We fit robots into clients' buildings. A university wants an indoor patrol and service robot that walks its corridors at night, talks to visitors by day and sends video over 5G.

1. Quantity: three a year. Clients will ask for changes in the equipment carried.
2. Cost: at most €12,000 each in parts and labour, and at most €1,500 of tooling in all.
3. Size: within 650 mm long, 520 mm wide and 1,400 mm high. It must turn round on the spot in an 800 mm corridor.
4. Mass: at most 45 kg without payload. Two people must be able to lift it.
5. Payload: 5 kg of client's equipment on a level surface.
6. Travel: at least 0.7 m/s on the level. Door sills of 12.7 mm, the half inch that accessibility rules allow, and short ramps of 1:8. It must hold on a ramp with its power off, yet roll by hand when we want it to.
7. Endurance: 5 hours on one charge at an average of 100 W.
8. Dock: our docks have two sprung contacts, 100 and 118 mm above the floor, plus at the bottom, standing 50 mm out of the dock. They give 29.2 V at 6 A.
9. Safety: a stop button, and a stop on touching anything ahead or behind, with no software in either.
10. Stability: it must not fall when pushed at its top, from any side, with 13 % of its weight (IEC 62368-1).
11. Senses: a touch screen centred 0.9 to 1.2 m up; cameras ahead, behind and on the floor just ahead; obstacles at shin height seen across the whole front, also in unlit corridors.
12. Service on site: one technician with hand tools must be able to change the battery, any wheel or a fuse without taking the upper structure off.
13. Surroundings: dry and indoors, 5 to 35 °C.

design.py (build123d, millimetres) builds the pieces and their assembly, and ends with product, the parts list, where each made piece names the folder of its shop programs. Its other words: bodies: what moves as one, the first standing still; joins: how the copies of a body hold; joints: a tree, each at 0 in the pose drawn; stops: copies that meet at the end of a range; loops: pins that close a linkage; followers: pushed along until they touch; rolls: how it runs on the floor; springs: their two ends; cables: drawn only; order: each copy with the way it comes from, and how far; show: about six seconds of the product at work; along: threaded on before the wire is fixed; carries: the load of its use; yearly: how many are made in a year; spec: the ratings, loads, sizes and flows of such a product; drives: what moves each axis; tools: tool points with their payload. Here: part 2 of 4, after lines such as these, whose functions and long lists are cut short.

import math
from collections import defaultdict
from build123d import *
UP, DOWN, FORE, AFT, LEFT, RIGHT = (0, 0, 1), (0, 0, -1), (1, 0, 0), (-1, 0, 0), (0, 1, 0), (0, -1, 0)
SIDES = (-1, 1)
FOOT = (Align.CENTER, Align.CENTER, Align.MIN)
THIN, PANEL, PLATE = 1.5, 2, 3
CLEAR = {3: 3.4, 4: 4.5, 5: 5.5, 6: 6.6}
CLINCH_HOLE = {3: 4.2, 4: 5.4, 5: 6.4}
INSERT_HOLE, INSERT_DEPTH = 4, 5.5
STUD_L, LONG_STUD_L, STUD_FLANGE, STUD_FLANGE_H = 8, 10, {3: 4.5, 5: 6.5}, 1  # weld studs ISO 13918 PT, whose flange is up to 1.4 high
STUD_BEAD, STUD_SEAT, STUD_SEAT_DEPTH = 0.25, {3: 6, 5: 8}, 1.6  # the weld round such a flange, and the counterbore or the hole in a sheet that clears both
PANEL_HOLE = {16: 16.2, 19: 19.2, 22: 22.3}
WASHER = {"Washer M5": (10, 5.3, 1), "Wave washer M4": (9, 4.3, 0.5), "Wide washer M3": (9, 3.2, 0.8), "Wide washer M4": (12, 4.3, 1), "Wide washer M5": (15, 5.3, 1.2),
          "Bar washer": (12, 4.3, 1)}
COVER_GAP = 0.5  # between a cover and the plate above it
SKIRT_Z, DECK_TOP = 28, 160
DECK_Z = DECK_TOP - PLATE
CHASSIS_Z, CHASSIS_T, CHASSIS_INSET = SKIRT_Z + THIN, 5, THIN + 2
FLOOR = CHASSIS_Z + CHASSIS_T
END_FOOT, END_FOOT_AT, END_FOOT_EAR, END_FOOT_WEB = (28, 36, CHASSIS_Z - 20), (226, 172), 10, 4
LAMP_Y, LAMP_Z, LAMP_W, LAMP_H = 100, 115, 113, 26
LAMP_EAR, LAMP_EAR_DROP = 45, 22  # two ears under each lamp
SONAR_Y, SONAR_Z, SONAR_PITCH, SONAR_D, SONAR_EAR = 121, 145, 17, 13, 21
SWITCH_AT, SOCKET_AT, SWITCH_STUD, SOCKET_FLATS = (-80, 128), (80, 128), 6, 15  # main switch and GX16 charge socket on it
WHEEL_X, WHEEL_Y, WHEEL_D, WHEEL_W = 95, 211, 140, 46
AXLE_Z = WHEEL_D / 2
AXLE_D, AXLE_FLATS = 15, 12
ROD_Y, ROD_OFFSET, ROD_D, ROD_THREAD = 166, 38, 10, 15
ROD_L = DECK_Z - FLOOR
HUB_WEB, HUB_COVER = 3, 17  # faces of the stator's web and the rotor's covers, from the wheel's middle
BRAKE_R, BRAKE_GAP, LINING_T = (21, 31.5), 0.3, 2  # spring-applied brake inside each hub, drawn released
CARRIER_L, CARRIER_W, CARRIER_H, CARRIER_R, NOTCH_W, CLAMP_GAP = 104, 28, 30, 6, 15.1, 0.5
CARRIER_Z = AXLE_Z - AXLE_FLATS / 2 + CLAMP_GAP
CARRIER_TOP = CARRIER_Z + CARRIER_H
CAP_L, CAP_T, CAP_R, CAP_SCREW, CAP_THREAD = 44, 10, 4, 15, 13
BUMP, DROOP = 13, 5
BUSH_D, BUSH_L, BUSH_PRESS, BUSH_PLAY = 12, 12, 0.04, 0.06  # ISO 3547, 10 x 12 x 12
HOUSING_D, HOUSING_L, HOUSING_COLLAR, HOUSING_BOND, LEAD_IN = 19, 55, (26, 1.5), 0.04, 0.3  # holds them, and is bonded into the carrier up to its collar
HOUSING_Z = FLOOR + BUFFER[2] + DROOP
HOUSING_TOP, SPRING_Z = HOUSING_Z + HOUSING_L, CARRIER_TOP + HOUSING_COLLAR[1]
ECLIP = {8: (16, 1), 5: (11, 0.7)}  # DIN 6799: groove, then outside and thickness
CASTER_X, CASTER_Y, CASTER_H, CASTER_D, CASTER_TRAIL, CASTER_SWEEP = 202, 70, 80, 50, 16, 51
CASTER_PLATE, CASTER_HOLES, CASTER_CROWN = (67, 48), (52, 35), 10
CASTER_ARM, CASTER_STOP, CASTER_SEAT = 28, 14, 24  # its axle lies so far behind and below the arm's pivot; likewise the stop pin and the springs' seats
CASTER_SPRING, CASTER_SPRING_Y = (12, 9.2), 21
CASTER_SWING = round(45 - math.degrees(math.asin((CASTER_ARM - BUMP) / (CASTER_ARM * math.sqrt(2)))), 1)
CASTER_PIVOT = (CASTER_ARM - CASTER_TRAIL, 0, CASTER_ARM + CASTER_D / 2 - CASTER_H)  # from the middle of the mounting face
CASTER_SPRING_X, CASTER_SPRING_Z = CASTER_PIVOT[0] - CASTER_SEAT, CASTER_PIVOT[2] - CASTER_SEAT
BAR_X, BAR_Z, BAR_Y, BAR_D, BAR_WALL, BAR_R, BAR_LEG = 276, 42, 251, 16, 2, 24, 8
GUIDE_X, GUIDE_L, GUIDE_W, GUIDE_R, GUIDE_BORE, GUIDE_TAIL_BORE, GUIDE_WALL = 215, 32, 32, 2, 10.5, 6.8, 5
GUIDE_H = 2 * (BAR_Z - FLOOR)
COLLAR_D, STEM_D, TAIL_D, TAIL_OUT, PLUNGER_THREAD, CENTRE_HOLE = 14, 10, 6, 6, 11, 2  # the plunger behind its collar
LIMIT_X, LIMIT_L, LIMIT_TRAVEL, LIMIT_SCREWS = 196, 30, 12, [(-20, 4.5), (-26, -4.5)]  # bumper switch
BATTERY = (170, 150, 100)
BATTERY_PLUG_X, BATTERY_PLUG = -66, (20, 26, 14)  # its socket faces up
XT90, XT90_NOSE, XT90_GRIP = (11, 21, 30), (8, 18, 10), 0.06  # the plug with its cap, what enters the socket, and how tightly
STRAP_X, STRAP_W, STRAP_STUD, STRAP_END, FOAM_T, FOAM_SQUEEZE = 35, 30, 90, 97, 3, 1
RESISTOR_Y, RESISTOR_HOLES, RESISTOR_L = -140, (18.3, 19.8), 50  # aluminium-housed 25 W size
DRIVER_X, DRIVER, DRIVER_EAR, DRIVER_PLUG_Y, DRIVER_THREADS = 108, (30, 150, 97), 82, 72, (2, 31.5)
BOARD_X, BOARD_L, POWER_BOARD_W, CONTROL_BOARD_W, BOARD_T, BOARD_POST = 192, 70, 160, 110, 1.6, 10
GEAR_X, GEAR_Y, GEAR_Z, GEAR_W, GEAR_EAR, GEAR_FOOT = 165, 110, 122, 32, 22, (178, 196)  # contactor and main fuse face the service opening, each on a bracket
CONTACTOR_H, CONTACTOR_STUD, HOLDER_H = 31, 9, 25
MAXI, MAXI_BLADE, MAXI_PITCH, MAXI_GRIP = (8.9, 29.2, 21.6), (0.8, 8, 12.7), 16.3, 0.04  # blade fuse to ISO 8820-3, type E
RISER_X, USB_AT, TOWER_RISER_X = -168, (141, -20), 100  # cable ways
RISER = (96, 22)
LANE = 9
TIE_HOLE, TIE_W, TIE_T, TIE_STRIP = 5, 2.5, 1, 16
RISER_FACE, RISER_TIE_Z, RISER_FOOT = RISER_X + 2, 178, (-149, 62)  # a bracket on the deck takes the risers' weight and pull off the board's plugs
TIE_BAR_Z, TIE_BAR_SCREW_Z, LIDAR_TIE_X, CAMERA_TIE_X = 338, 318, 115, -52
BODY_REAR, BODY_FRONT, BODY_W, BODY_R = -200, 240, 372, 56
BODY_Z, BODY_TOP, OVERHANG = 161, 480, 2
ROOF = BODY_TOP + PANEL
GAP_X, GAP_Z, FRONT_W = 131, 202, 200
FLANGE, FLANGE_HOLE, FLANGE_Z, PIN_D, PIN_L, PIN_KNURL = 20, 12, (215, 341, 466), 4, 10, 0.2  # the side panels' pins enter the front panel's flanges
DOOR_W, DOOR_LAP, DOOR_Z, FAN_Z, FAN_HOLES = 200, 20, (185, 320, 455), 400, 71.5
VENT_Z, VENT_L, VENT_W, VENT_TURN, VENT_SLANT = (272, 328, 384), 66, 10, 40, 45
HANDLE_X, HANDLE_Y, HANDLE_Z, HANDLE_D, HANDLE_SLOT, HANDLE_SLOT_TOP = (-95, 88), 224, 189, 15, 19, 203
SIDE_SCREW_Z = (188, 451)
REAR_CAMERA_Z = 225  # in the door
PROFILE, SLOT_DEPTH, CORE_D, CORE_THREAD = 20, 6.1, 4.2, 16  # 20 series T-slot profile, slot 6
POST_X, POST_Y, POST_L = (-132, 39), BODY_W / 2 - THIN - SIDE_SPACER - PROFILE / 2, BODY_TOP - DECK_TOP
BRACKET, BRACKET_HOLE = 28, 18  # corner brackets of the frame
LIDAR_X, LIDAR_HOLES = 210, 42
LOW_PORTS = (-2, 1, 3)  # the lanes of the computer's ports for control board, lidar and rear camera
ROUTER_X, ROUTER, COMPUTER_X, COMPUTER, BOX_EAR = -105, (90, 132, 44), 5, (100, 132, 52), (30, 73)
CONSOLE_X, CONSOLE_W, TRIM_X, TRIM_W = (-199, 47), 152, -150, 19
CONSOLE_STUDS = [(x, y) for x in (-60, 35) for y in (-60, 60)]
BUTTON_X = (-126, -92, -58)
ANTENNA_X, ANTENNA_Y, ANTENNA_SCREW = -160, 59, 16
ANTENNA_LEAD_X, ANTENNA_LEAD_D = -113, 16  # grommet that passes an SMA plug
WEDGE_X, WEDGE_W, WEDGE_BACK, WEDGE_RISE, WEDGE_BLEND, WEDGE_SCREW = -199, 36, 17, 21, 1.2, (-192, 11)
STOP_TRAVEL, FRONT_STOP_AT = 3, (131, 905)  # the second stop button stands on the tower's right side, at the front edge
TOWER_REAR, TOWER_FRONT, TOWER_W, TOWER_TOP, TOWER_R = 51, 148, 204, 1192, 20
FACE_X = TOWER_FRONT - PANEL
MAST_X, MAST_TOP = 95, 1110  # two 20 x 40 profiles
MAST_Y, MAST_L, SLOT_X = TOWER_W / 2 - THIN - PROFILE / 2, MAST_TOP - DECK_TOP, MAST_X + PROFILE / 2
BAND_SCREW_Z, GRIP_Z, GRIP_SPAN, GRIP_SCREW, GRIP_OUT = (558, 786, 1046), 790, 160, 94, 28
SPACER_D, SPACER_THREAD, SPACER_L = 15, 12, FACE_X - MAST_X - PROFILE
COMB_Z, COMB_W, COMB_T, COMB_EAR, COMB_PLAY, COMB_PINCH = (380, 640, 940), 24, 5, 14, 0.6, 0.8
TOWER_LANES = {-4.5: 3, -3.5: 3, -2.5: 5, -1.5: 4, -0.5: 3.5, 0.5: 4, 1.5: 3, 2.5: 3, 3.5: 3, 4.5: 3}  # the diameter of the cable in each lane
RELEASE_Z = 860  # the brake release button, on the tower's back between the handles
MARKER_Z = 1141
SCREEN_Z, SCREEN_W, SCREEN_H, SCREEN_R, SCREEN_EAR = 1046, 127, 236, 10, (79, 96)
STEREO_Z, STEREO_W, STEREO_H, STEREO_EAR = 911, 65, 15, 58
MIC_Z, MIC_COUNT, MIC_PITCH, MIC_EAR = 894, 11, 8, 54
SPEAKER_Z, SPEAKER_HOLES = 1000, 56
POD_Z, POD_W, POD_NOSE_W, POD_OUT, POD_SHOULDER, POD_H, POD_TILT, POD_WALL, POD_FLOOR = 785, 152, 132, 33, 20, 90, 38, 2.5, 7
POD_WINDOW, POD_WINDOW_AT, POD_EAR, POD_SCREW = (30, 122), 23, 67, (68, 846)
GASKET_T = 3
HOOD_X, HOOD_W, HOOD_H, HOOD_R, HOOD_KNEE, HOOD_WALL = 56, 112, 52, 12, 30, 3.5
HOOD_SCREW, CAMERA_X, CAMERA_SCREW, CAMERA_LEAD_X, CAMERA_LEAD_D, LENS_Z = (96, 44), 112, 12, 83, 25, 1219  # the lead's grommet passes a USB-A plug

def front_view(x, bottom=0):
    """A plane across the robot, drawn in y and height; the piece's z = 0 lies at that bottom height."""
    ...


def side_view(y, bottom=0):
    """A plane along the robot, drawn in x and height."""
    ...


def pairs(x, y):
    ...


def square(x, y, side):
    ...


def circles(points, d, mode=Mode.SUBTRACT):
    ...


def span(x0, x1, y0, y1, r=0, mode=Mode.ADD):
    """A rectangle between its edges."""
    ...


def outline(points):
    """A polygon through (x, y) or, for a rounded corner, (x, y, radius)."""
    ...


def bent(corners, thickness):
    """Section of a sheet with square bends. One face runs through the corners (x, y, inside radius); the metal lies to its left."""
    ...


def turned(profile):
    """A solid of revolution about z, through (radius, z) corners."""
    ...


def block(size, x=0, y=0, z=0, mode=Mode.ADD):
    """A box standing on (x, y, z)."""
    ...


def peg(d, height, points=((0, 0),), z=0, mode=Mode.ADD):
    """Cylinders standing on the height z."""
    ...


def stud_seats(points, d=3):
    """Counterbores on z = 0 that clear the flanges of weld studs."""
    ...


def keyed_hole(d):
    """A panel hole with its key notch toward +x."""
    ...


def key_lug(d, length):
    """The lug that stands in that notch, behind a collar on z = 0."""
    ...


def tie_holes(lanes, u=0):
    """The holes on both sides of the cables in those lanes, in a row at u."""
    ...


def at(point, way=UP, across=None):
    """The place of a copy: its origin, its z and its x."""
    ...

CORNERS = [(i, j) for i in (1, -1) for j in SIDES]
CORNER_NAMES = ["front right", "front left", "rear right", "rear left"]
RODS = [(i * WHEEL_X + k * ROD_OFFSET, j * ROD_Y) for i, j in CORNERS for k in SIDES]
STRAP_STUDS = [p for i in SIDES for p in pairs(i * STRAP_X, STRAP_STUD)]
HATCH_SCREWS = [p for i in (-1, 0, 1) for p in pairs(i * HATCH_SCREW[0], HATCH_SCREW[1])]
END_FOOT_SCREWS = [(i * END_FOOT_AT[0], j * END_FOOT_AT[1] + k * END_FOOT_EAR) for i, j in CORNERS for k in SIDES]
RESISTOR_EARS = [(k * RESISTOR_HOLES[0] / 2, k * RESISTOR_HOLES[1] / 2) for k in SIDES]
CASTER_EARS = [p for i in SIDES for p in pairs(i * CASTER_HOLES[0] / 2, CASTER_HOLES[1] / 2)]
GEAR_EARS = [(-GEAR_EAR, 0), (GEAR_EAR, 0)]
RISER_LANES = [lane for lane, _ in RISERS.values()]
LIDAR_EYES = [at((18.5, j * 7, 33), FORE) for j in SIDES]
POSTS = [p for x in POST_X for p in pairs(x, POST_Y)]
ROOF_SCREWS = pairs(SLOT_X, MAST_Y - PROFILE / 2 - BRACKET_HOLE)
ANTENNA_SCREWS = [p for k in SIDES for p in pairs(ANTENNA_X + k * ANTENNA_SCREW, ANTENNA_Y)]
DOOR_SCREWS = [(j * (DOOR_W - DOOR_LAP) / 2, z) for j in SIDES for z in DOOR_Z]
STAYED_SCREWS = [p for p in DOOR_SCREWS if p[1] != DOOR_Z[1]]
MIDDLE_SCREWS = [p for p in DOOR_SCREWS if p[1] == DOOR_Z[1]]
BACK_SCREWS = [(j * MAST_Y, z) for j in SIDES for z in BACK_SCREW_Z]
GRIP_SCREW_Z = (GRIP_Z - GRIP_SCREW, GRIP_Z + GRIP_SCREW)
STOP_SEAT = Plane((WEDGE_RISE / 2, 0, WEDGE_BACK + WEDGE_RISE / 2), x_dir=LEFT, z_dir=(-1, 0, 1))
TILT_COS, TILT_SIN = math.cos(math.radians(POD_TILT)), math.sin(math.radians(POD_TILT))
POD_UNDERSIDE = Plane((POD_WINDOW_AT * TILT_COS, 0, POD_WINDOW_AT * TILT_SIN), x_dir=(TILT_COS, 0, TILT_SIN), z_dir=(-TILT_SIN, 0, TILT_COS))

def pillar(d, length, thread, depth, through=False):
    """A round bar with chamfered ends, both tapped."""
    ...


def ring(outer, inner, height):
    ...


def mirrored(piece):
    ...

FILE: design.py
def make_riser_bracket():
    """It bridges the deck's grommet; the risers are tied to its face on x = 0."""
    foot_x, foot_y, top = RISER_FOOT[0] - RISER_FACE, RISER_FOOT[1], RISER_TIE_Z + TIE_STRIP / 2
    with BuildPart() as part:
        with BuildSketch(side_view(0, DECK_TOP)):
            add(bent([(0, top), (0, DECK_TOP, 4), (foot_x + 7, DECK_TOP)], PLATE))
        extrude(amount=foot_y + 8, both=True)
        peg(CLEAR[4], PLATE, pairs(foot_x, foot_y), mode=Mode.SUBTRACT)
        with BuildSketch(front_view(0, DECK_TOP)):
            span(8 - foot_y, foot_y - 8, DECK_Z, top - TIE_STRIP, 2)
            for j in SIDES:  # low shoulders leave a hand room to reach the battery's plug
                add(outline([(j * (foot_y - 14), top), (j * (foot_y + 8), top), (j * (foot_y + 8), top - 12)]))
            circles([(y, z) for z, y in tie_holes(RISER_LANES, RISER_TIE_Z)], TIE_HOLE, Mode.ADD)
        extrude(amount=foot_x + 7, mode=Mode.SUBTRACT)
    return part.part


def make_tie_bar():
    """It spans two posts, and carries the cables over router and computer; z = 0 is its top."""
    y, drop = POST_Y - PROFILE / 2, TIE_BAR_Z - TIE_BAR_SCREW_Z + 9
    with BuildPart() as part:
        with BuildSketch(Plane.YZ):
            add(bent([(y, -drop), (y, 0, 4), (-y, 0, 4), (-y, -drop)], PLATE))
        extrude(amount=TIE_STRIP / 2, both=True)
        peg(TIE_HOLE, PLATE, tie_holes(RISER_LANES), z=-PLATE, mode=Mode.SUBTRACT)
        with BuildSketch(side_view(0, TIE_BAR_Z)):
            circles([(0, TIE_BAR_SCREW_Z)], CLEAR[5], Mode.ADD)
        extrude(amount=y, both=True, mode=Mode.SUBTRACT)
    return part.part


def vent_slot():
    """A slanted slot, square to the wall of a corner that is rolled about z; it faces -y."""
    with BuildSketch(side_view(-2 * BODY_R)) as slot:
        SlotOverall(VENT_L, VENT_W, rotation=VENT_SLANT)
    wall = Solid.make_cylinder(BODY_R + 0.5, 2 * VENT_L, Plane.XY.offset(-VENT_L))
    patch = slot.sketch.face().project_to_shape(wall, LEFT).faces().sort_by(Axis.Y)[0]
    return Solid.thicken(patch, (THIN + 1) * math.copysign(1, patch.normal_at().Y))


def side_panel():
    """The right one."""
    y, r, front = -BODY_W / 2, BODY_R - THIN, -FRONT_W / 2
    with BuildPart() as part:
        with BuildSketch():
            add(bent([(BODY_REAR, DOOR_LAP - DOOR_W / 2), (BODY_REAR, y, r), (BODY_FRONT, y, r), (BODY_FRONT, front, THIN), (BODY_FRONT - FLANGE, front)], THIN))
        extrude(amount=BODY_TOP - COVER_GAP - BODY_Z)
        with BuildSketch(side_view(0, BODY_Z)):
            span(GAP_X, BODY_FRONT + 10, BODY_Z - 10, GAP_Z, 5)
            with Locations(*[(x, BODY_Z) for x in HANDLE_X]):
                SlotOverall(2 * (HANDLE_SLOT_TOP - BODY_Z), HANDLE_SLOT, rotation=90)
            circles([(POST_X[1], z) for z in SIDE_SCREW_Z], CLEAR[4] + 0.5, Mode.ADD)
        extrude(amount=-y, mode=Mode.SUBTRACT)
        with BuildSketch(side_view(front, BODY_Z)):
            circles([(BODY_FRONT - FLANGE_HOLE, z) for z in FLANGE_Z], PIN_D, Mode.ADD)
        extrude(amount=THIN, mode=Mode.SUBTRACT)
        with BuildSketch(front_view(BODY_REAR, BODY_Z)):
            circles([p for p in MIDDLE_SCREWS if p[0] < 0], CLINCH_HOLE[4], Mode.ADD)
            circles([p for p in STAYED_SCREWS if p[0] < 0], CLEAR[4] + 0.5, Mode.ADD)
        extrude(amount=THIN, mode=Mode.SUBTRACT)
        with Locations(*[Pos(BODY_REAR + BODY_R, y + BODY_R, z - BODY_Z) * Rot(0, 0, -VENT_TURN) for z in VENT_Z]):
            add(vent_slot(), mode=Mode.SUBTRACT)
    return part.part


def make_right_panel():
    return side_panel()


def make_left_panel():
    return mirrored(side_panel())


def make_front_panel():
    y = FRONT_W / 2
    with BuildPart() as part:
        with BuildSketch():
            add(bent([(-FLANGE, -y), (0, -y, THIN), (0, y, THIN), (-FLANGE, y)], THIN))
        extrude(amount=BODY_TOP - COVER_GAP - GAP_Z)
        with BuildSketch(side_view(0, GAP_Z)):
            circles([(-FLANGE_HOLE, z) for z in FLANGE_Z], CLEAR[PIN_D], Mode.ADD)
        extrude(amount=y, both=True, mode=Mode.SUBTRACT)
    return part.part


def grille(z, d, pitch):
    """Upright slots that fill a circle."""
    count = int(d / 2 / pitch - 0.5)
    for y in (pitch * k for k in range(-count, count + 1)):
        with Locations((y, z)):
            SlotOverall(2 * round(math.sqrt(d * d / 4 - y * y)), pitch - 3, rotation=90, mode=Mode.SUBTRACT)


def make_rear_door():
    with BuildPart() as part:
        with BuildSketch(front_view(0, BODY_Z)):
            span(-DOOR_W / 2, DOOR_W / 2, BODY_Z, BODY_TOP - COVER_GAP, 3)
            circles(DOOR_SCREWS, CLEAR[4] + 0.5)
            circles(square(0, FAN_Z, FAN_HOLES), CLEAR[4])
            grille(FAN_Z, 74, 8)
            with Locations((0, REAR_CAMERA_Z)):
                SlotOverall(STEREO_W, STEREO_H, mode=Mode.SUBTRACT)
        extrude(amount=-THIN)
    return part.part


def make_top_plate():
    y = BODY_W / 2 + OVERHANG
    with BuildPart() as part:
        with BuildSketch():
            span(BODY_REAR - OVERHANG, BODY_FRONT + OVERHANG, -y, y, BODY_R + OVERHANG)
            with Locations(*pairs(MAST_X, MAST_Y)):
                RectangleRounded(2 * PROFILE + 1, PROFILE + 1, 0.5, mode=Mode.SUBTRACT)
            with Locations((TOWER_RISER_X, 0)):
                SlotOverall(*RISER, rotation=90, mode=Mode.SUBTRACT)
            span(BUTTON_X[0] - 50, BUTTON_X[-1] + 17, -17, 17, 6, Mode.SUBTRACT)
            circles(POSTS, CLEAR[5])
            circles(ROOF_SCREWS, CLINCH_HOLE[5])
            circles(ANTENNA_SCREWS, CLEAR[4])
            circles(CONSOLE_STUDS, STUD_SEAT[3])
            circles(pairs(*WEDGE_SCREW), CLEAR[3])
            circles(pairs(ANTENNA_LEAD_X, ANTENNA_Y), ANTENNA_LEAD_D)
        extrude(amount=PANEL)
    return part.part


def make_control_panel():
    (x0, x1), y, wing = CONSOLE_X, CONSOLE_W / 2, CONSOLE_W / 2 + TRIM_W
    with BuildPart() as part:
        with BuildSketch():
            add(outline([(x0, -wing, 30), (TRIM_X, -wing), (TRIM_X, -y), (x1, -y), (x1, y), (TRIM_X, y), (TRIM_X, wing), (x0, wing, 30)]))
            circles([(x, 0) for x in BUTTON_X], PANEL_HOLE[19])
            span(BUTTON_X[0] - 50, BUTTON_X[0] - 22, -10, 10, 4, Mode.SUBTRACT)
            circles(ANTENNA_SCREWS, CLEAR[4])
            circles(pairs(*WEDGE_SCREW), CLEAR[3])
            circles(pairs(ANTENNA_LEAD_X, ANTENNA_Y), ANTENNA_LEAD_D)
        extrude(amount=PANEL)
    return part.part


def make_trim_strip():
    with BuildPart() as part:
        with BuildSketch():
            span(0.5, CONSOLE_X[1] - TRIM_X, 0.5 - TRIM_W / 2, TRIM_W / 2 - 0.5, 1)
        extrude(amount=PANEL)
    return part.part


def make_stop_wedge():
    top = WEDGE_BACK + WEDGE_RISE
    with BuildPart() as part:
        with BuildSketch(Plane.XZ):
            add(outline([(0, 0), (WEDGE_RISE + top, 0), (WEDGE_RISE, top, 1.5), (0, WEDGE_BACK, 1.5)]))
        extrude(amount=WEDGE_W / 2, both=True)
        fillet([edge for side in part.faces().filter_by(Axis.Y) for edge in side.edges() if edge.center().Z > 0], WEDGE_BLEND)
        with Locations(STOP_SEAT.location):
            peg(26, 60, z=-PLATE - 60, mode=Mode.SUBTRACT)  # takes a tube spanner
        with BuildSketch(STOP_SEAT):
            add(keyed_hole(16))
        extrude(amount=-PLATE, mode=Mode.SUBTRACT)
        peg(INSERT_HOLE, INSERT_DEPTH, pairs(WEDGE_SCREW[0] - WEDGE_X, WEDGE_SCREW[1]), mode=Mode.SUBTRACT)
    return part.part


# ---------------------------------------------------------------- tower: made pieces

def tower_outline():
    y = TOWER_W / 2
    return outline([(-y, ROOF), (y, ROOF), (y, TOWER_TOP, TOWER_R), (-y, TOWER_TOP, TOWER_R)])


def make_tower_band():
    y, r = TOWER_W / 2, TOWER_R - THIN
    with BuildPart() as part:
        with BuildSketch(front_view(TOWER_REAR + PANEL, ROOF)):
            add(bent([(y, ROOF), (y, TOWER_TOP, r), (-y, TOWER_TOP, r), (-y, ROOF)], THIN))
        extrude(amount=FACE_X - TOWER_REAR - PANEL)
        with BuildSketch(side_view(0, ROOF)):
            circles([(SLOT_X, z) for z in BAND_SCREW_Z + GRIP_SCREW_Z], CLEAR[5], Mode.ADD)
            circles([(SLOT_X, MARKER_Z)], PANEL_HOLE[22], Mode.ADD)
        extrude(amount=y, both=True, mode=Mode.SUBTRACT)
        with BuildSketch(side_view(0, ROOF)):
            with Locations(FRONT_STOP_AT):
                add(keyed_hole(16))
        extrude(amount=y, mode=Mode.SUBTRACT)
        with BuildSketch(Plane.XY.offset(TOWER_TOP - ROOF)):
            circles(pairs(*HOOD_SCREW) + pairs(CAMERA_X, CAMERA_SCREW), CLEAR[3], Mode.ADD)
            circles([(CAMERA_LEAD_X, 0)], CAMERA_LEAD_D, Mode.ADD)
        extrude(amount=-THIN, mode=Mode.SUBTRACT)
    return part.part


def make_tower_front():
    with BuildPart() as part:
        with BuildSketch(front_view(0, ROOF)):
            add(tower_outline())
            with Locations((0, SCREEN_Z)):
                RectangleRounded(SCREEN_W, SCREEN_H, SCREEN_R, mode=Mode.SUBTRACT)
            with Locations((0, STEREO_Z)):
                SlotOverall(STEREO_W, STEREO_H, mode=Mode.SUBTRACT)
            with Locations((0, MIC_Z)), GridLocations(MIC_PITCH, 0, MIC_COUNT, 1):
                Circle(1, mode=Mode.SUBTRACT)
            span(-POD_WINDOW[1] / 2 - 2, POD_WINDOW[1] / 2 + 2, POD_Z + 8, POD_Z + 52, 3, Mode.SUBTRACT)  # behind the pod
            circles([(j * POD_SCREW[0], POD_SCREW[1]) for j in SIDES], CLEAR[3])
        extrude(amount=PANEL)
    return part.part


def make_tower_back():
    with BuildPart() as part:
        with BuildSketch(front_view(0, ROOF)):
            add(tower_outline())
            circles(BACK_SCREWS, CLEAR[4])
            circles([(0, RELEASE_Z)], PANEL_HOLE[19])
            grille(SPEAKER_Z, 54, 6)
        extrude(amount=PANEL)
    return part.part


def make_panel_spacer():
    with BuildPart() as part:
        add(pillar(SPACER_D, SPACER_L, 5, SPACER_THREAD, through=True))
        stud_seats([(0, 0)], 5)
    return part.part


def make_cable_comb():
    """Spans the masts and keeps the tower's cables in their lanes; each cable is pushed in from behind. x = 0 lies on the cables."""
    y, slot = MAST_Y - PROFILE / 2, SLOT_X - TOWER_RISER_X
    with BuildPart() as part:
        with BuildSketch(Plane.YZ.offset(slot)):
            add(bent([(-y, COMB_EAR + 7), (-y, 0, 2), (y, 0, 2), (y, COMB_EAR + 7)], COMB_T))
        extrude(amount=COMB_W / 2, both=True)
        with BuildSketch():
            for lane, d in TOWER_LANES.items():
                seat, throat = (d + COMB_PLAY) / 2, (d - COMB_PINCH) / 2
                with Locations((0, LANE * lane)):
                    Circle(seat)
                    Polygon((0, -throat), (0, throat), (-3, throat), (-8, seat + 0.5), (-8, -seat - 0.5), (-3, -throat), align=None)
        extrude(amount=COMB_T, mode=Mode.SUBTRACT)
        with BuildSketch(side_view(0)):
            circles([(slot, COMB_EAR)], CLEAR[4], Mode.ADD)
        extrude(amount=y, both=True, mode=Mode.SUBTRACT)
    return part.part


def hood_body(inset, past):
    """The hood's outside, or the room that lies inset within it; it runs past the floor."""
    length, top, tail = TOWER_FRONT - HOOD_X + inset, HOOD_H - inset, inset * math.sqrt(2)
    with BuildPart() as part:
        with BuildSketch(Plane.XZ):
            add(outline([(tail - 20, -20), (length, -20), (length, top), (tail + top, top, HOOD_KNEE - inset)]))
        extrude(amount=HOOD_W / 2 - inset, both=True)
        rim = [e for e in part.edges() if abs(abs(e.center().Y) - HOOD_W / 2 + inset) < 0.01 and e.center().Z > -19 and e.center().X < length - 1]
        fillet(rim, HOOD_R - inset)
        split(bisect_by=Plane.XY.offset(-past))
    return part.part


def make_hood():
    x, y = HOOD_SCREW[0] - HOOD_X, HOOD_SCREW[1]
    with BuildPart() as part:
        add(hood_body(0, 0))
        add(hood_body(HOOD_WALL, 1), mode=Mode.SUBTRACT)
        for j in SIDES:
            block((12, 15, 8), x, j * (y + 2.5))
        peg(INSERT_HOLE, INSERT_DEPTH, pairs(x, y), mode=Mode.SUBTRACT)
    return part.part


def pod_plan(inset):
    side, nose = POD_W / 2 - inset, POD_NOSE_W / 2 - inset
    return outline([(-1, -side), (POD_SHOULDER - inset / 3, -side), (POD_OUT - inset, -nose + inset / 2), (POD_OUT - inset, nose - inset / 2), (POD_SHOULDER - inset / 3, side), (-1, side)])


def pod_body(floor, wall):
    """The pod's outside, or the room within its floor and walls."""
    low, high, back = floor / TILT_COS, POD_H - wall / TILT_SIN, -bool(wall)
    rise, fall = TILT_SIN / TILT_COS, TILT_COS / TILT_SIN
    with BuildPart() as part:
        with BuildSketch(Plane.XZ):
            add(outline([(back, low + back * rise), (POD_OUT + 1, low + (POD_OUT + 1) * rise), (POD_OUT + 1, high - (POD_OUT + 1) * fall), (back, high - back * fall)]))
        extrude(amount=POD_W, both=True)
        extrude(pod_plan(wall), amount=POD_H + 5, mode=Mode.INTERSECT)
    return part.part


def make_pod():
    y, z = POD_SCREW[0], POD_SCREW[1] - POD_Z
    with BuildPart() as part:
        add(pod_body(0, 0))
        add(pod_body(POD_FLOOR, POD_WALL), mode=Mode.SUBTRACT)
        for j in SIDES:
            block((9, 12, 10), 4.5, j * (y + 1), z - 5)
        with Locations(at((0, 0, z), FORE)):
            peg(INSERT_HOLE, INSERT_DEPTH, [(-y, 0), (y, 0)], mode=Mode.SUBTRACT)
        with Locations(POD_UNDERSIDE.location):
            block((*POD_WINDOW, POD_FLOOR + 4), z=-1, mode=Mode.SUBTRACT)
            peg(INSERT_HOLE, INSERT_DEPTH, pairs(0, POD_EAR), z=POD_FLOOR - INSERT_DEPTH, mode=Mode.SUBTRACT)
    return part.part


def lid_plate(start, thickness):
    side, nose, shoulder, end = POD_W / 2, POD_NOSE_W / 2, POD_SHOULDER / TILT_SIN, POD_OUT / TILT_SIN
    with BuildPart() as part:
        extrude(outline([(start, -side), (shoulder, -side, 3), (end, -nose, 2), (end, nose, 2), (shoulder, side, 3), (start, side)]), amount=thickness)
    return part.part


def make_pod_gasket():
    return lid_plate(0.3, GASKET_T)


def make_pod_lid():
    return lid_plate(-3, PANEL)


# ---------------------------------------------------------------- bought units

def make_hub_stator():
    """z runs inboard from the middle of the wheel: hollow axle with two flats, shoulder and wound stator."""
    axle, shoulder = AXLE_D / 2, WHEEL_Y - ROD_Y - CARRIER_W / 2
    with BuildPart() as part:
        add(turned([(3.5, -20), (axle, -20), (axle, -11), (9.5, -11), (9.5, -HUB_WEB), (33, -HUB_WEB), (33, -13), (49.3, -13), (49.3, 13), (33, 13), (33, HUB_WEB), (9.5, HUB_WEB), (9.5, 11), (axle, 11),
                    (axle, 20), (9.5, 20), (9.5, shoulder), (axle, shoulder), (axle, shoulder + CARRIER_W + 1.5), (axle - 0.5, shoulder + CARRIER_W + 2), (3.5, shoulder + CARRIER_W + 2)]))
        for j in SIDES:
            block((AXLE_D, 4, CARRIER_W + 2), y=j * (AXLE_FLATS / 2 + 2), z=shoulder, mode=Mode.SUBTRACT)
    return part.part


def make_hub_rotor():
    """Rim with its magnets, and the two covers with their bearing seats."""
    with BuildPart() as part:
        add(turned([(0, -22.5), (20, -22.5), (24, -21), (55, -21), (55, 21), (24, 21), (20, 22.5), (13, 22.5), (13, 20), (16, 20), (16, 11), (20, 11), (20, HUB_COVER), (50, HUB_COVER),
                    (50, -HUB_COVER), (20, -HUB_COVER), (20, -11), (16, -11), (16, -20), (13, -20), (13, -20.8), (0, -20.8)]))
        with PolarLocations(50.5, 6):
            peg(5.5, 1.5, z=21)
    return part.part


def make_hub_brake():
    """Magnet, springs and armature, on the stator's web."""
    return ring(2 * BRAKE_R[1], 2 * BRAKE_R[0], HUB_COVER - LINING_T - BRAKE_GAP - HUB_WEB)


def make_hub_lining():
    """The brake's friction ring, on the rotor's inboard cover."""
    return ring(2 * BRAKE_R[1], 2 * BRAKE_R[0], LINING_T)


def make_hub_tyre():
    r, w = WHEEL_D / 2, WHEEL_W / 2
    return turned([(55, -w), (r, -w, 5), (r, w, 5), (55, w)])


def make_hub_bearing():
    return ring(32, AXLE_D, 9)


def make_bush():
    return ring(BUSH_D + BUSH_PRESS, ROD_D + BUSH_PLAY, BUSH_L)


def make_caster_plate():
    """z = 0 is the mounting face."""
    with BuildPart() as part:
        with BuildSketch():
            RectangleRounded(*CASTER_PLATE, 5)
            circles(CASTER_EARS, CLEAR[5])
        extrude(amount=-2)
        add(turned([(0, -2), (18, -2), (18, -6), (5, -6), (5, -CASTER_CROWN), (8, -CASTER_CROWN), (8, -CASTER_CROWN - 2), (0, -CASTER_CROWN - 2)]))
    return part.part


def make_caster_fork():
    """The crown with the springs' upper seats, and two legs with the arm's pivot and stop pins."""
    x, _, z = CASTER_PIVOT
    with BuildPart() as part:
        with BuildSketch(Plane.XZ):
            add(outline([(x, -CASTER_CROWN), (x - CASTER_STOP - 8, -CASTER_CROWN), (x - CASTER_STOP - 5, z - 6, 4), (x + 7, z - 6, 5), (x + 7, z + 4)]))
        extrude(amount=14.8, both=True)
        block((CASTER_PLATE[0], 25.6, CASTER_H), z=-CASTER_H, mode=Mode.SUBTRACT)
        with BuildSketch(Plane.XY.offset(-CASTER_CROWN)):
            Circle(19)
            with Locations((CASTER_SPRING_X, 0)):
                SlotCenterToCenter(2 * CASTER_SPRING_Y, CASTER_SPRING[0] + 2, rotation=90)
            Circle(5.05, mode=Mode.SUBTRACT)
        extrude(amount=4)
        peg(8, 3, pairs(CASTER_SPRING_X, CASTER_SPRING_Y), z=-CASTER_CROWN - 3)
        with Locations(at(CASTER_PIVOT, LEFT)):
            peg(6, 28, z=-14)
            for y in (-13, 10.6):
                peg(5, 2.4, [(-CASTER_STOP, 0)], z=y)
    return part.part


def make_caster_arm():
    """Its origin is its pivot. The fork's stop pins run in its two arc slots."""
    axle, seats = (-CASTER_ARM, -CASTER_ARM), pairs(-CASTER_SEAT, CASTER_SPRING_Y)
    with BuildPart() as part:
        with BuildSketch(Plane.XZ):
            SlotCenterPoint((-CASTER_ARM / 2, -CASTER_ARM / 2), axle, 14)
            circles([(-CASTER_STOP, -3)], 18, Mode.ADD)
            with BuildLine() as stroke:
                CenterArc((0, 0), CASTER_STOP, 180, CASTER_SWING)
            SlotArc(stroke.edge(), 5.04, mode=Mode.SUBTRACT)
        extrude(amount=12.6, both=True)
        with BuildSketch(Plane.XY.offset(-CASTER_SEAT)):
            with Locations((-CASTER_SEAT, 0)):
                SlotCenterToCenter(2 * CASTER_SPRING_Y, CASTER_SPRING[0] + 1, rotation=90)
        extrude(amount=-3)
        peg(8, 3, seats, z=-CASTER_SEAT)
        with Locations(at((0, 0, 0), LEFT)):
            block((4 * CASTER_ARM, 4 * CASTER_ARM, 21.2), z=-10.6, mode=Mode.SUBTRACT)
            peg(10, 21.2, z=-10.6)
            peg(6.1, 28, z=-14, mode=Mode.SUBTRACT)
        with Locations(at((axle[0], 0, axle[1]), LEFT)):
            peg(6, 24, z=-12)
    return part.part


def make_caster_spring():
    return ring(*CASTER_SPRING, -CASTER_CROWN - CASTER_SPRING_Z)


def make_caster_wheel():
    r = CASTER_D / 2
    return turned([(3.05, -10.4), (7, -10.4), (7, -7), (18, -7), (18, -10), (r, -10, 4), (r, 10, 4), (18, 10), (18, 7), (7, 7), (7, 10.4), (3.05, 10.4)])


def make_tube_plug():
    """Its three ribs are squeezed in the tube's bore."""
    root, crest = BAR_D / 2 - BAR_WALL - 0.5, BAR_D / 2 - BAR_WALL + 0.3
    ribs = [p for z in (-7, -5, -3) for p in ((root, z), (crest, z + 1), (crest, z + 1.5), (root, z + 1.5))]
    return turned([(0, -7), *ribs, (root, 0), (BAR_D / 2, 0), (BAR_D / 2, 2, 1.5), (0, 2)])


def make_bumper_switch():
    with BuildPart() as part:
        with BuildSketch():
            span(-LIMIT_L, 0, -9, 9, 1.5)
            circles(LIMIT_SCREWS, 3.2)
        extrude(amount=GUIDE_H)
        with Locations(at((0, 0, GUIDE_H / 2), AFT)):
            peg(5.1, 5 + LIMIT_TRAVEL, mode=Mode.SUBTRACT)
            peg(7, 2 + LIMIT_TRAVEL, z=3, mode=Mode.SUBTRACT)
    return part.part


def make_switch_pin():
    tip = GUIDE_X - TAIL_OUT - LIMIT_X
    return turned([(0, -5), (3.4, -5), (3.4, -3), (2.5, -3), (2.5, tip, 1), (0, tip)])


def make_battery():
    with BuildPart() as part:
        Box(*BATTERY, align=FOOT)
        fillet(part.edges(), 3)
        block(BATTERY_PLUG, BATTERY_PLUG_X, z=BATTERY[2])
        block(XT90_NOSE, BATTERY_PLUG_X, z=BATTERY[2] + BATTERY_PLUG[2] - XT90_NOSE[2], mode=Mode.SUBTRACT)
    return part.part


def make_battery_plug():
    """z = 0 lies on the socket."""
    with BuildPart() as part:
        block(XT90)
        chamfer(part.edges().filter_by(Axis.Z), 1.5)
        block((XT90_NOSE[0] + XT90_GRIP, XT90_NOSE[1] + XT90_GRIP, XT90_NOSE[2]), z=-XT90_NOSE[2])
    return part.part


def make_battery_foam():
    """z = 0 sticks under the strap; it is drawn at its free thickness."""
    with BuildPart() as part:
        block((STRAP_W, BATTERY[1] - 10, FOAM_T), z=-FOAM_T)
    return part.part


def make_brake_resistor():
    with BuildPart() as part:
        block((28, 13.5, 14.5))
        with BuildSketch():
            with Locations(*RESISTOR_EARS):
                RectangleRounded(9.5, 8, 1)
            circles(RESISTOR_EARS, 3.2)
        extrude(amount=2.5)
        with Locations((0, 0, 7.5)):
            Cylinder(1.5, RESISTOR_L, rotation=(0, 90, 0))
    return part.part

def make_motor_driver():
    """Motor, brake and encoder plugs on its top; supply, resistor, bus, limit and brake release terminals on its +x face."""
    depth, width, height = DRIVER
    with BuildPart() as part:
        Box(*DRIVER, align=FOOT)
        with GridLocations(0, 10, 1, 14):
            block((12, 6, height - 10), -depth / 2, z=10, mode=Mode.SUBTRACT)
        block((depth - 8, 2 * DRIVER_EAR + 12, 3))
        peg(CLEAR[4], 3, pairs(0, DRIVER_EAR), mode=Mode.SUBTRACT)
        block((8, 134, 14), depth / 2 + 4, z=69)
        for j in SIDES:
            block((14, 14, 12), y=j * (DRIVER_PLUG_Y - 7), z=height)
        peg(4, 8, pairs(*DRIVER_THREADS), z=height - 8, mode=Mode.SUBTRACT)
    return part.part


def eared_housing(length, height):
    with BuildPart() as part:
        with BuildSketch():
            SlotOverall(2 * GEAR_EAR + 12, 14)
            circles(GEAR_EARS, CLEAR[4])
        extrude(amount=3)
        with BuildSketch():
            RectangleRounded(length, GEAR_W, 3)
        extrude(amount=height)
    return part.part


def make_contactor():
    """A barrier stands between its two terminal studs."""
    with BuildPart() as part:
        add(eared_housing(32, CONTACTOR_H))
        peg(6, 8, [(k * CONTACTOR_STUD, 0) for k in SIDES], z=CONTACTOR_H)
        block((2, GEAR_W - 6, 8), z=CONTACTOR_H)
    return part.part


def make_fuse_holder():
    """Its terminals lie shrouded in its two sides, so the fuse is pulled by hand with nothing live in reach."""
    with BuildPart() as part:
        add(eared_housing(22, HOLDER_H))
        for j in SIDES:
            block((MAXI_BLADE[0] - MAXI_GRIP, MAXI_BLADE[1] + 0.4, MAXI_BLADE[2] + 1), y=j * MAXI_PITCH / 2, z=HOLDER_H - MAXI_BLADE[2] - 1, mode=Mode.SUBTRACT)
    return part.part


def make_main_fuse():
    """z = 0 lies on its holder."""
    with BuildPart() as part:
        block(MAXI)
        fillet(part.edges().filter_by(Axis.Z), 1.5)
        for j in SIDES:
            block(MAXI_BLADE, y=j * MAXI_PITCH / 2, z=-MAXI_BLADE[2])
    return part.part


def make_main_switch():
    with BuildPart() as part:
        add(turned([(0, -30), (10, -30), (10, -14), (11, -14), (11, 0), (15, 0), (15, 3), (11, 6), (0, 6)]))
        block((6, 24, 10), z=6)
        peg(5, 5, pairs(0, SWITCH_STUD), z=-35)
        key_lug(22, THIN - 0.1)
    return part.part


def make_charge_socket():
    with BuildPart() as part:
        add(turned([(0, -22), (7, -22), (7, -10), (8, -10), (8, 0), (10, 0), (10, 2), (8, 2), (8, 7), (6.5, 7), (6.5, -4), (0, -4)]))
        for k in SIDES:
            block((2, 16, 10), k * (SOCKET_FLATS / 2 + 1), z=-10, mode=Mode.SUBTRACT)
        with PolarLocations(3.3, 3):  # plus, minus and pilot
            peg(2, 8, z=-4)
    return part.part


def make_headlamp():
    """z = 0 lies on the skirt's inside, and the housing stands behind it."""
    w, h, ears = LAMP_W - 1, LAMP_H - 1, [(k * LAMP_EAR, LAMP_EAR_DROP) for k in SIDES]
    with BuildPart() as part:
        block((w, h, THIN), z=-THIN)
        block((w + 6, h + 6, 22))
        with BuildSketch():
            with Locations(*[(x, y - 4) for x, y in ears]):
                SlotCenterToCenter(8, 10, rotation=90)
            circles(ears, CLEAR[3])
        extrude(amount=3)
        stud_seats(ears)
        for x in (-w / 4, w / 4):
            with BuildSketch(Plane((x, 0, -THIN))):
                Rectangle(w / 2 - 2, h - 3)
            with BuildSketch(Plane((x, 0, 8))):
                Rectangle(16, 10)
            loft(mode=Mode.SUBTRACT)
            peg(7, 3, [(x, 0)], z=5)
    return part.part


def make_sonar():
    eyes, ears = [(-SONAR_PITCH / 2, 0), (SONAR_PITCH / 2, 0)], [(-SONAR_EAR, 0), (SONAR_EAR, 0)]
    with BuildPart() as part:
        block((2 * SONAR_EAR + 9, 15, 1.5), z=2.5)
        peg(SONAR_D, 5, eyes, z=-2.5)
        peg(SONAR_D - 3, 1.2, eyes, z=-2.5, mode=Mode.SUBTRACT)
        peg(8.5, 2.5, ears)
        peg(CLEAR[3], 4, ears, mode=Mode.SUBTRACT)
        stud_seats(ears)
        block((12, 6, 4), z=4)
    return part.part


def make_lidar_base():
    with BuildPart() as part:
        with BuildSketch():
            RectangleRounded(64, 64, 15)
        extrude(amount=4)
        with BuildSketch(Plane.XY.offset(4)):
            RectangleRounded(60, 60, 14)
        extrude(amount=12)
        chamfer(part.edges().group_by(Axis.Z)[-1], 2)
        add(turned([(0, 16), (27, 16), (26, 18), (10, 18), (10, 26), (13, 26), (13, 29), (0, 29)]))
        peg(3, 7, square(0, 0, LIDAR_HOLES), mode=Mode.SUBTRACT)
    return part.part


def make_lidar_head():
    with BuildPart() as part:
        add(turned([(10.05, 18.1), (24, 18.1), (24, 50, 4), (0, 50), (0, 29.1), (13.1, 29.1), (13.1, 25.9), (10.05, 25.9)]))
        with Locations(*LIDAR_EYES):
            peg(11, 6, mode=Mode.SUBTRACT)
        with PolarLocations(24, 10, 45, 300):  # flutes
            block((2, 2.5, 26), z=18.1, mode=Mode.SUBTRACT)
    return part.part


def make_lidar_lens():
    return turned([(0, 0), (5.5, 0), (5.5, 0.5), (3, 1.2), (0, 1.5)])


def bow(length, out, radius, foot):
    """A round bar bent to a U that stands on z = foot."""
    with BuildPart() as part:
        with BuildLine(Plane.XZ) as path:
            FilletPolyline((-length / 2, foot), (-length / 2, out), (length / 2, out), (length / 2, foot), radius=radius)
        with BuildSketch(Plane((-length / 2, 0, foot))):
            Circle(HANDLE_D / 2)
        sweep(path=path.line)
    return part.part


def make_lifting_handle():
    length = HANDLE_X[1] - HANDLE_X[0]
    with BuildPart() as part:
        add(bow(length, HANDLE_Y - BODY_W / 2 + THIN, 22, 0))
        peg(6, 15, [(-length / 2, 0), (length / 2, 0)], mode=Mode.SUBTRACT)
    return part.part


def make_tower_handle():
    with BuildPart() as part:
        with BuildSketch():
            circles([(k * (GRIP_SPAN / 2 - 6), 0) for k in SIDES], 27, Mode.ADD)
            circles([(k * GRIP_SCREW, 0) for k in SIDES], 18, Mode.ADD)
        extrude(amount=3.5)
        chamfer(part.edges().group_by(Axis.Z)[-1], 1)
        add(bow(GRIP_SPAN - 4, GRIP_OUT, 25, 1))
        peg(CLEAR[5], 3.5, [(-GRIP_SCREW, 0), (GRIP_SCREW, 0)], mode=Mode.SUBTRACT)
    return part.part


def eared_box(size):
    with BuildPart() as part:
        with BuildSketch():
            RectangleRounded(size[0] - 14, 2 * BOX_EAR[1] + 14, 4)
            circles([p for k in SIDES for p in pairs(k * BOX_EAR[0], BOX_EAR[1])], CLEAR[4])
        extrude(amount=2)
        with BuildSketch():
            RectangleRounded(*size[:2], 4)
        extrude(amount=size[2])
    return part.part


def make_computer():
    length, width, height = COMPUTER
    with BuildPart() as part:
        add(eared_box(COMPUTER))
        with GridLocations(0, 8, 1, 15):
            block((length - 24, 5, 8), 12, z=height - 8, mode=Mode.SUBTRACT)
        with Locations((length / 2, 0)), GridLocations(0, LANE, 1, 6):
            block((3, 7, 14), z=28)
        for lane in LOW_PORTS:
            block((3, 14, 7), length / 2, LANE * lane, 8.5)
        block((16, 3, 14), y=width / 2, z=15)
    return part.part


def make_router():
    with BuildPart() as part:
        add(eared_box(ROUTER))
        peg(8, 8, pairs(ANTENNA_LEAD_X - ROUTER_X, ANTENNA_Y), z=ROUTER[2])
        block((16, 3, 14), y=ROUTER[1] / 2, z=15)
        block((3, 10, 10), -ROUTER[0] / 2, -2 * LANE, 15)
    return part.part


def make_fan():
    with BuildPart() as part:
        with BuildSketch():
            RectangleRounded(80, 80, 4)
            Circle(38, mode=Mode.SUBTRACT)
            circles(square(0, 0, FAN_HOLES), CLEAR[4])
        extrude(amount=25)
        peg(32, 22, z=3)
        with PolarLocations(26, 4, 45):
            block((26, 4, 2), z=23)
        with Locations((0, 0, 12)), PolarLocations(25.5, 7):
            Box(21, 17, 1.2, rotation=(40, 0, 0))
    return part.part


def make_antenna_foot():
    with BuildPart() as part:
        add(turned([(0, 0), (33, 0), (31, 10, 1.5), (0, 10)]))
        peg(4, 8, [(-ANTENNA_SCREW, 0), (ANTENNA_SCREW, 0)], mode=Mode.SUBTRACT)
    return part.part


def make_antenna():
    """Cradle, stick and flip-up blade; they lean forward."""
    with BuildPart() as part:
        peg(58, 2, z=10)
        with BuildSketch(Plane((-8, 0, 12))):
            RectangleRounded(36, 36, 12)
        with BuildSketch(Plane((-14, 0, 24))):
            RectangleRounded(17, 28, 4)
        loft()
        with Locations(Pos(-14.5, 0, 21) * Rot(0, 11, 0)):
            block((13, 25, 67))
        with BuildSketch(Plane((0, 0, 72), x_dir=LEFT, z_dir=(math.cos(math.radians(7)), 0, -math.sin(math.radians(7))))):
            span(-16, 16, 0, 80, 4)
        extrude(amount=5)
    return part.part


def make_stop_switch():
    with BuildPart() as part:
        add(turned([(0, -30), (7.5, -30), (7.5, -12), (8, -12), (8, 0), (10, 0), (10, 7), (4.05, 7), (4.05, 4), (6, 4), (6, -1), (0, -1)]))
        key_lug(16, THIN - 0.1)
        peg(12, 1, z=-1, mode=Mode.SUBTRACT)
    return part.part


def make_stop_head():
    return turned([(0, 2), (5.9, 2), (5.9, 4), (4, 4), (4, 10), (13.5, 10), (13.5, 15, 2), (7, 17), (0, 17.5)])


def make_push_button():
    return turned([(0, -30), (8.5, -30), (8.5, -14), (9.5, -14), (9.5, 0), (11, 0), (10, 1.5), (8, 1.5), (8, 2.5), (0, 2.5)])


def make_marker_lamp():
    with BuildPart() as part:
        with BuildSketch():
            RectangleRounded(33, 29, 2)
        extrude(amount=2)
        block((24, 24, 1), z=1, mode=Mode.SUBTRACT)
        peg(22, 24, z=-24)
    return part.part


def make_marker_lens():
    with BuildPart() as part:
        block((24, 24, 1.5), z=1)
    return part.part


def panel_unit(width, height, depth, ears):
    """A housing that stands behind a panel on z = 0, with ears for M3 studs."""
    with BuildPart() as part:
        block((width, height, depth))
        for x, y in ears:
            with BuildSketch():
                with Locations((x - math.copysign(4, x), y)):
                    SlotCenterToCenter(8, 10)
                circles([(x, y)], CLEAR[3])
            extrude(amount=3)
        stud_seats(ears)
    return part.part


def make_screen():
    with BuildPart() as part:
        add(panel_unit(SCREEN_W + 17, SCREEN_H + 12, 9, [p for j in SIDES for p in pairs(j * SCREEN_EAR[0], SCREEN_EAR[1])]))
        block((90, 110, 3), z=9)
    return part.part


def make_stereo_camera():
    with BuildPart() as part:
        add(panel_unit(99, 19, 20, [(-STEREO_EAR, 0), (STEREO_EAR, 0)]))
        with BuildSketch():
            SlotOverall(STEREO_W - 0.8, STEREO_H - 0.8)
        extrude(amount=-PANEL)
        with BuildSketch(Plane.XY.offset(-PANEL)):
            circles([(-24, 0), (15, 0)], 8, Mode.ADD)
            circles([(27, 0)], 5, Mode.ADD)
            span(-14, 1, -4.5, 4.5, 2)
        extrude(amount=1, mode=Mode.SUBTRACT)
    return part.part


def make_microphones():
    return panel_unit(96, 11, 6, [(-MIC_EAR, 0), (MIC_EAR, 0)])


def make_floor_camera():
    """z = 0 is its glass, flush with the pod's underside."""
    with BuildPart() as part:
        block((POD_WINDOW[0] - 1, POD_WINDOW[1] - 1, POD_FLOOR + 10))
        with BuildSketch(Plane.XY.offset(POD_FLOOR)):
            SlotCenterToCenter(2 * POD_EAR, 7, rotation=90)
            circles(pairs(0, POD_EAR), CLEAR[3])
        extrude(amount=3)
        peg(12, 0.8, [(0, -42), (0, -16), (0, 16)], mode=Mode.SUBTRACT)
        peg(7, 7, z=-7)  # the stub between its lenses
    return part.part


def make_camera():
    with BuildPart() as part:
        block((24, 38, 11))
        with BuildSketch(front_view(-8)):
            span(-14, 14, 0, LENS_Z - TOWER_TOP)
            circles([(0, LENS_Z - TOWER_TOP)], 28, Mode.ADD)
        extrude(amount=16)
        peg(3, 7, pairs(0, CAMERA_SCREW), mode=Mode.SUBTRACT)
    return part.part


def make_camera_lens():
    return turned([(0, 0), (13.5, 0), (13.5, 6), (10.5, 6), (6, 3.5), (0, 4.5)])


def make_speaker():
    with BuildPart() as part:
        with BuildSketch():
            RectangleRounded(66, 66, 5)
            circles(square(0, 0, SPEAKER_HOLES), CLEAR[3])
        extrude(amount=3)
        stud_seats(square(0, 0, SPEAKER_HOLES))
        add(turned([(0, 3), (31, 3), (31, 10), (18, 14), (18, 24), (0, 24)]))
        add(turned([(0, 0), (28, 0), (8, 9), (0, 7)]), mode=Mode.SUBTRACT)
    return part.part


# ---------------------------------------------------------------- hardware

def shank(d, length):
    return [(d / 2, 0), (d / 2, 0.12 * d - length), (0.38 * d, -length), (0, -length)]


def make_screw(d, length):
    """ISO 7380 button head."""
    head, key = {3: (5.7, 2), 4: (7.6, 2.5), 5: (9.5, 3), 6: (10.5, 4)}[d]
    high = 0.55 * d
    with BuildPart() as part:
        with BuildSketch(Plane.XZ):
            with BuildLine():
                Polyline((head / 2, 0.15 * high), (head / 2, 0), *shank(d, length), (0, high), (0.62 * key, high))
                RadiusArc((0.62 * key, high), (head / 2, 0.15 * high), 0.6 * head)
            make_face()
        revolve(axis=Axis.Z)
        with BuildSketch(Plane.XY.offset(high)):
            RegularPolygon(key / 2, 6, major_radius=False)
        extrude(amount=-0.6 * high, mode=Mode.SUBTRACT)
    return part.part


def hexagon(flats, bore, height):
    with BuildPart() as part:
        with BuildSketch():
            RegularPolygon(flats / 2, 6, major_radius=False)
            Circle(bore / 2, mode=Mode.SUBTRACT)
        extrude(amount=height)
    return part.part


def make_lock_nut(d):
    """ISO 10511."""
    flats, metal, height = {3: (5.5, 2.4, 4), 4: (7, 3.2, 5), 5: (8, 4.7, 6.2)}[d]
    with BuildPart() as part:
        add(hexagon(flats, d, metal))
        add(turned([(d / 2, metal), (0.47 * flats, metal), (0.4 * flats, height), (d / 2, height)]))
    return part.part


def make_panel_nut(d):
    return hexagon(d + 3, d, 3)


def make_clinch_nut(d):
    body, height = {4: (7.9, 2), 5: (8.7, 2)}[d]
    return turned([(d / 2, -0.9), (CLINCH_HOLE[d] / 2, -0.9), (CLINCH_HOLE[d] / 2, 0), (body / 2, 0), (body / 2, height), (d / 2, height)])


def make_stud(d, length=STUD_L):
    """Capacitor-discharge weld stud, standing on z = 0; it leaves no mark on the sheet's other face."""
    flange = STUD_FLANGE[d] / 2
    return turned([(0, 0), (flange + STUD_BEAD, 0), (flange, STUD_BEAD), (flange, STUD_FLANGE_H), (d / 2, STUD_FLANGE_H), *[(r, -z) for r, z in shank(d, length)[1:]]])


def make_clinch_stud(d, length):
    """z = 0 lies flush in the sheet's far face."""
    return turned([(0, 0), *[(r, -z) for r, z in shank(d, length)]])


def make_panel_pin():
    """Its head lies on the sheet's far face, z = 0, and its knurl bites into the hole."""
    head, knurl = PIN_D / 2 + 1, (PIN_D + PIN_KNURL) / 2
    return turned([(0, -0.6), (head, -0.6), (head, 0), (knurl, 0), (knurl, THIN), (PIN_D / 2, THIN), *[(r, -z) for r, z in shank(PIN_D, PIN_L)[1:]]])


def make_board_standoff():
    return ring(CLINCH_HOLE[3], 3, BOARD_POST)


def make_insert():
    return turned([(1.5, 0), (INSERT_HOLE / 2, 0), (INSERT_HOLE / 2, -4), (1.5, -4)])


def make_e_clip(groove):
    """DIN 6799; its mouth opens toward +x."""
    outside, thickness = ECLIP[groove]
    with BuildPart() as part:
        add(ring(outside, groove, thickness))
        block((outside, 0.82 * groove, thickness), outside / 2, mode=Mode.SUBTRACT)
    return part.part


def make_t_nut(d):
    """For slot 6; z = 0 is the profile's face, and x runs along the slot. Its sprung ball presses on the slot's floor and keeps it where it is put."""
    half = [(2.9, -0.6), (2.9, -1.8), (5, -1.8), (5, -3.4), (3.3, -5.1)]
    with BuildPart() as part:
        with BuildSketch(Plane.YZ.offset(-4.5)):
            add(outline(half + [(-y, z) for y, z in half[::-1]]))
        extrude(amount=13)
        peg(d, 6, z=-6, mode=Mode.SUBTRACT)
        with Locations((5.5, 0, -SLOT_DEPTH)):
            Cone(0.5, 1.5, 1, align=FOOT)
    return part.part


def make_hex_spacer(length):
    """M4, male below z = 0 and female at the top."""
    with BuildPart() as part:
        add(hexagon(8, 4, length))
        peg(4, length - 5, z=-5)
    return part.part


def make_corner_bracket():
    """Its foot lies along +x, and its back stands on x = 0."""
    with BuildPart() as part:
        with BuildSketch(Plane.XZ):
            add(outline([(0, 0), (BRACKET, 0), (BRACKET, 4), (4, BRACKET), (0, BRACKET)]))
        extrude(amount=PROFILE / 2, both=True)
        block((BRACKET, PROFILE - 5, BRACKET), BRACKET / 2 + 3, z=3, mode=Mode.SUBTRACT)
        with Locations(at((BRACKET_HOLE, 0, 0)), at((0, 0, BRACKET_HOLE), FORE)):
            peg(CLEAR[5], 3, mode=Mode.SUBTRACT)
    return part.part


def make_grommet(length, width, sheet):
    """For a round or oval hole of that size, in a sheet that stands on z = 0."""
    with BuildPart() as part:
        for grow, z, height, mode in ((3, -2, 2, Mode.ADD), (0, 0, sheet, Mode.ADD), (6, sheet, 2, Mode.ADD), (-6, -2, sheet + 4, Mode.SUBTRACT)):
            with BuildSketch(Plane.XY.offset(z)):
                SlotOverall(length + grow, width + grow, rotation=90) if length > width else Circle((width + grow) / 2)
            extrude(amount=height, mode=mode)
    return part.part


def make_cable_tie(d):
    """Pulled tight round a cable that lies along x on z = 0, and through two holes in the plate under it."""
    inner = max(d / 2, LANE / 2 - math.sqrt(TIE_HOLE ** 2 - TIE_W ** 2) / 2)
    with BuildPart() as part:
        with BuildSketch(Plane.YZ):
            for grow, mode in ((TIE_T, Mode.ADD), (0, Mode.SUBTRACT)):
                span(-inner - grow, inner + grow, -PLATE - grow, d - inner, mode=mode)
                circles([(0, d - inner)], 2 * (inner + grow), mode)
        extrude(amount=TIE_W / 2, both=True)
        block((4.5, 4.5, 3.5), z=-PLATE - 3.5)
    return part.part


# ---------------------------------------------------------------- where each copy sits, in the order of assembly

PLACES = defaultdict(list)
JOINS, GROUPS = [], [[]]
BODIES = defaultdict(list, frame=[])


def place(piece, places, body=None):
    """Sets copies of a piece in their places, and gives their names."""
    names = [f"{piece}-{len(PLACES[piece]) + k + 1}" for k in range(len(places))]
    PLACES[piece] += places
    if body:
        BODIES[body] += names
    return names


def step(names, way, travel):
    GROUPS[-1].append({"put": names, "from": [round(v, 4) for v in way], "travel": travel})


def put(piece, places, way=UP, travel=60, body=None):
    names = place(piece, places, body)
    step(names, way, travel)
    return names


def drive(piece, places, travel=20, body=None, back=False):
    """Puts in copies that each come along their own axis."""
    names, ways = place(piece, places, body), defaultdict(list)
    for name, where in zip(names, places):
        ways[tuple(round(v, 4) + 0.0 for v in Plane(where).z_dir * (-1 if back else 1))].append(name)
    for way, some in ways.items():
        step(some, way, travel)
    return names


def screws(d, length, places, body=None):
    return drive(f"Screw M{d}x{length}", places, length + 5, body)


def washered(washer, d, length, faces, body=None):
    """Screws with a washer under each head."""
    drive(washer, faces, body=body)
    return screws(d, length, [face * Pos(0, 0, WASHER[washer][2]) for face in faces], body)


def join(names, others, how):
    JOINS.extend([name, other, how] for name, other in zip(names, others * len(names) if len(others) == 1 else others))


def press(piece, places, sheet, back=False, body=None):
    join(drive(piece, places, 15 if back else 8, body, back), sheet, "press")


def tie(cables, holder):
    """Ties cables, given as (diameter, place), to a plate."""
    names = [name for d, where in cables for name in place(f"Cable tie {d}", [where])]
    GROUPS[-1].append({"put": names, "in_place": "tied"})
    join(names, holder, "tie")


def begin_group():
    GROUPS.append([])


def end_group(name, way, travel):
    steps = GROUPS.pop()
    GROUPS[-1].append({"group": name, "steps": steps})
    step([f"@{name}"], way, travel)


def level(points, z, way=UP):
    return [at((x, y, z), way) for x, y in points]


def across(x, points, way):
    return [at((x, y, z), way) for y, z in points]


def flanks(y, points, inward=False):
    """Places on both sides, facing outward or inward."""
    return [at((x, j * y, z), (0, -j if inward else j, 0)) for j in SIDES for x, z in points]


def t_nuts(d, faces):
    return put(f"T-nut M{d}", [at(tuple(f.position), tuple(Plane(f).z_dir), UP) for f in faces], UP, MAST_L)


# Chassis with the battery's tray and the guide rods; all that follows comes from above or from a side.
# Screws in tapped holes, clinch nuts and T-nuts are set with medium threadlocker; loose nuts have a nylon ring.
chassis = put("Chassis", [Pos(0, 0, CHASSIS_Z)])
press("Clinch nut M4", level(HATCH_SCREWS, FLOOR), chassis)
begin_group()
battery_tray = put("Battery tray", [Pos(0, 0, CHASSIS_Z)])
press("Clinch stud M5", level(STRAP_STUDS, CHASSIS_Z - PANEL), battery_tray, back=True)
end_group("battery tray", DOWN, 40)
screws(4, 10, level(HATCH_SCREWS, CHASSIS_Z - PANEL, DOWN))
put("End foot", [Pos(i * END_FOOT_AT[0], j * END_FOOT_AT[1], CHASSIS_Z) for i, j in CORNERS], DOWN, 40)
screws(4, 8, level(END_FOOT_SCREWS, CHASSIS_Z - END_FOOT_WEB, DOWN))
rods = put("Guide rod", level(RODS, FLOOR))
washered("Wide washer M5", 5, 10, level(RODS, CHASSIS_Z, DOWN))
join(put("Rebound buffer", level(RODS, FLOOR), UP, ROD_L + 5), rods, "press")

# Each wheel is clamped to its carrier on the bench; two screws from below free it again. The housings' compound cures on the rods, which line them up.
for corner, (i, j) in zip(CORNER_NAMES, CORNERS):
    x, y, carrier, wheel = i * WHEEL_X, j * ROD_Y, f"{corner} carrier", f"{corner} wheel"
    hub, cap = at((x, j * WHEEL_Y, AXLE_Z), (0, -j, 0)), at((x, y, CARRIER_Z - CLAMP_GAP), DOWN)
    begin_group()
    slide = put("Carrier", [at((x, y, CARRIER_TOP), DOWN)], body=carrier)
    housings = put("Bush housing", [Pos(x + k * ROD_OFFSET, y, CARRIER_TOP) for k in SIDES], UP, HOUSING_L, carrier)
    join(housings, slide, "glue")
    for z, way in ((HOUSING_Z, DOWN), (HOUSING_TOP - BUSH_L, UP)):
        join(put("Bush", [Pos(x + k * ROD_OFFSET, y, z) for k in SIDES], way, BUSH_L + 3, carrier), housings, "press")
    stator = place("Hub stator", [hub], carrier)
    brake = place("Hub brake", [hub * Pos(0, 0, HUB_WEB)], carrier) + place("Hub lining", [hub * Pos(0, 0, HUB_COVER - LINING_T)], wheel)
    step(stator + brake + place("Hub bearing", [hub * Pos(0, 0, z) for z in (-20, 11)], wheel) + place("Hub rotor", [hub], wheel) + place("Hub tyre", [hub], wheel), DOWN, 130)
    join(put("Axle cap", [cap], DOWN, 60, carrier), stator, "clamp")
    screws(6, 20, [cap * Pos(k * CAP_SCREW, 0, CAP_T) for k in SIDES], carrier)
    end_group(f"{corner} slide", UP, 165)
join(put("Bump buffer", level(RODS, HOUSING_TOP + BUMP), UP, 60), rods, "press")
put("Wheel spring", level(RODS, SPRING_Z), UP, 90)
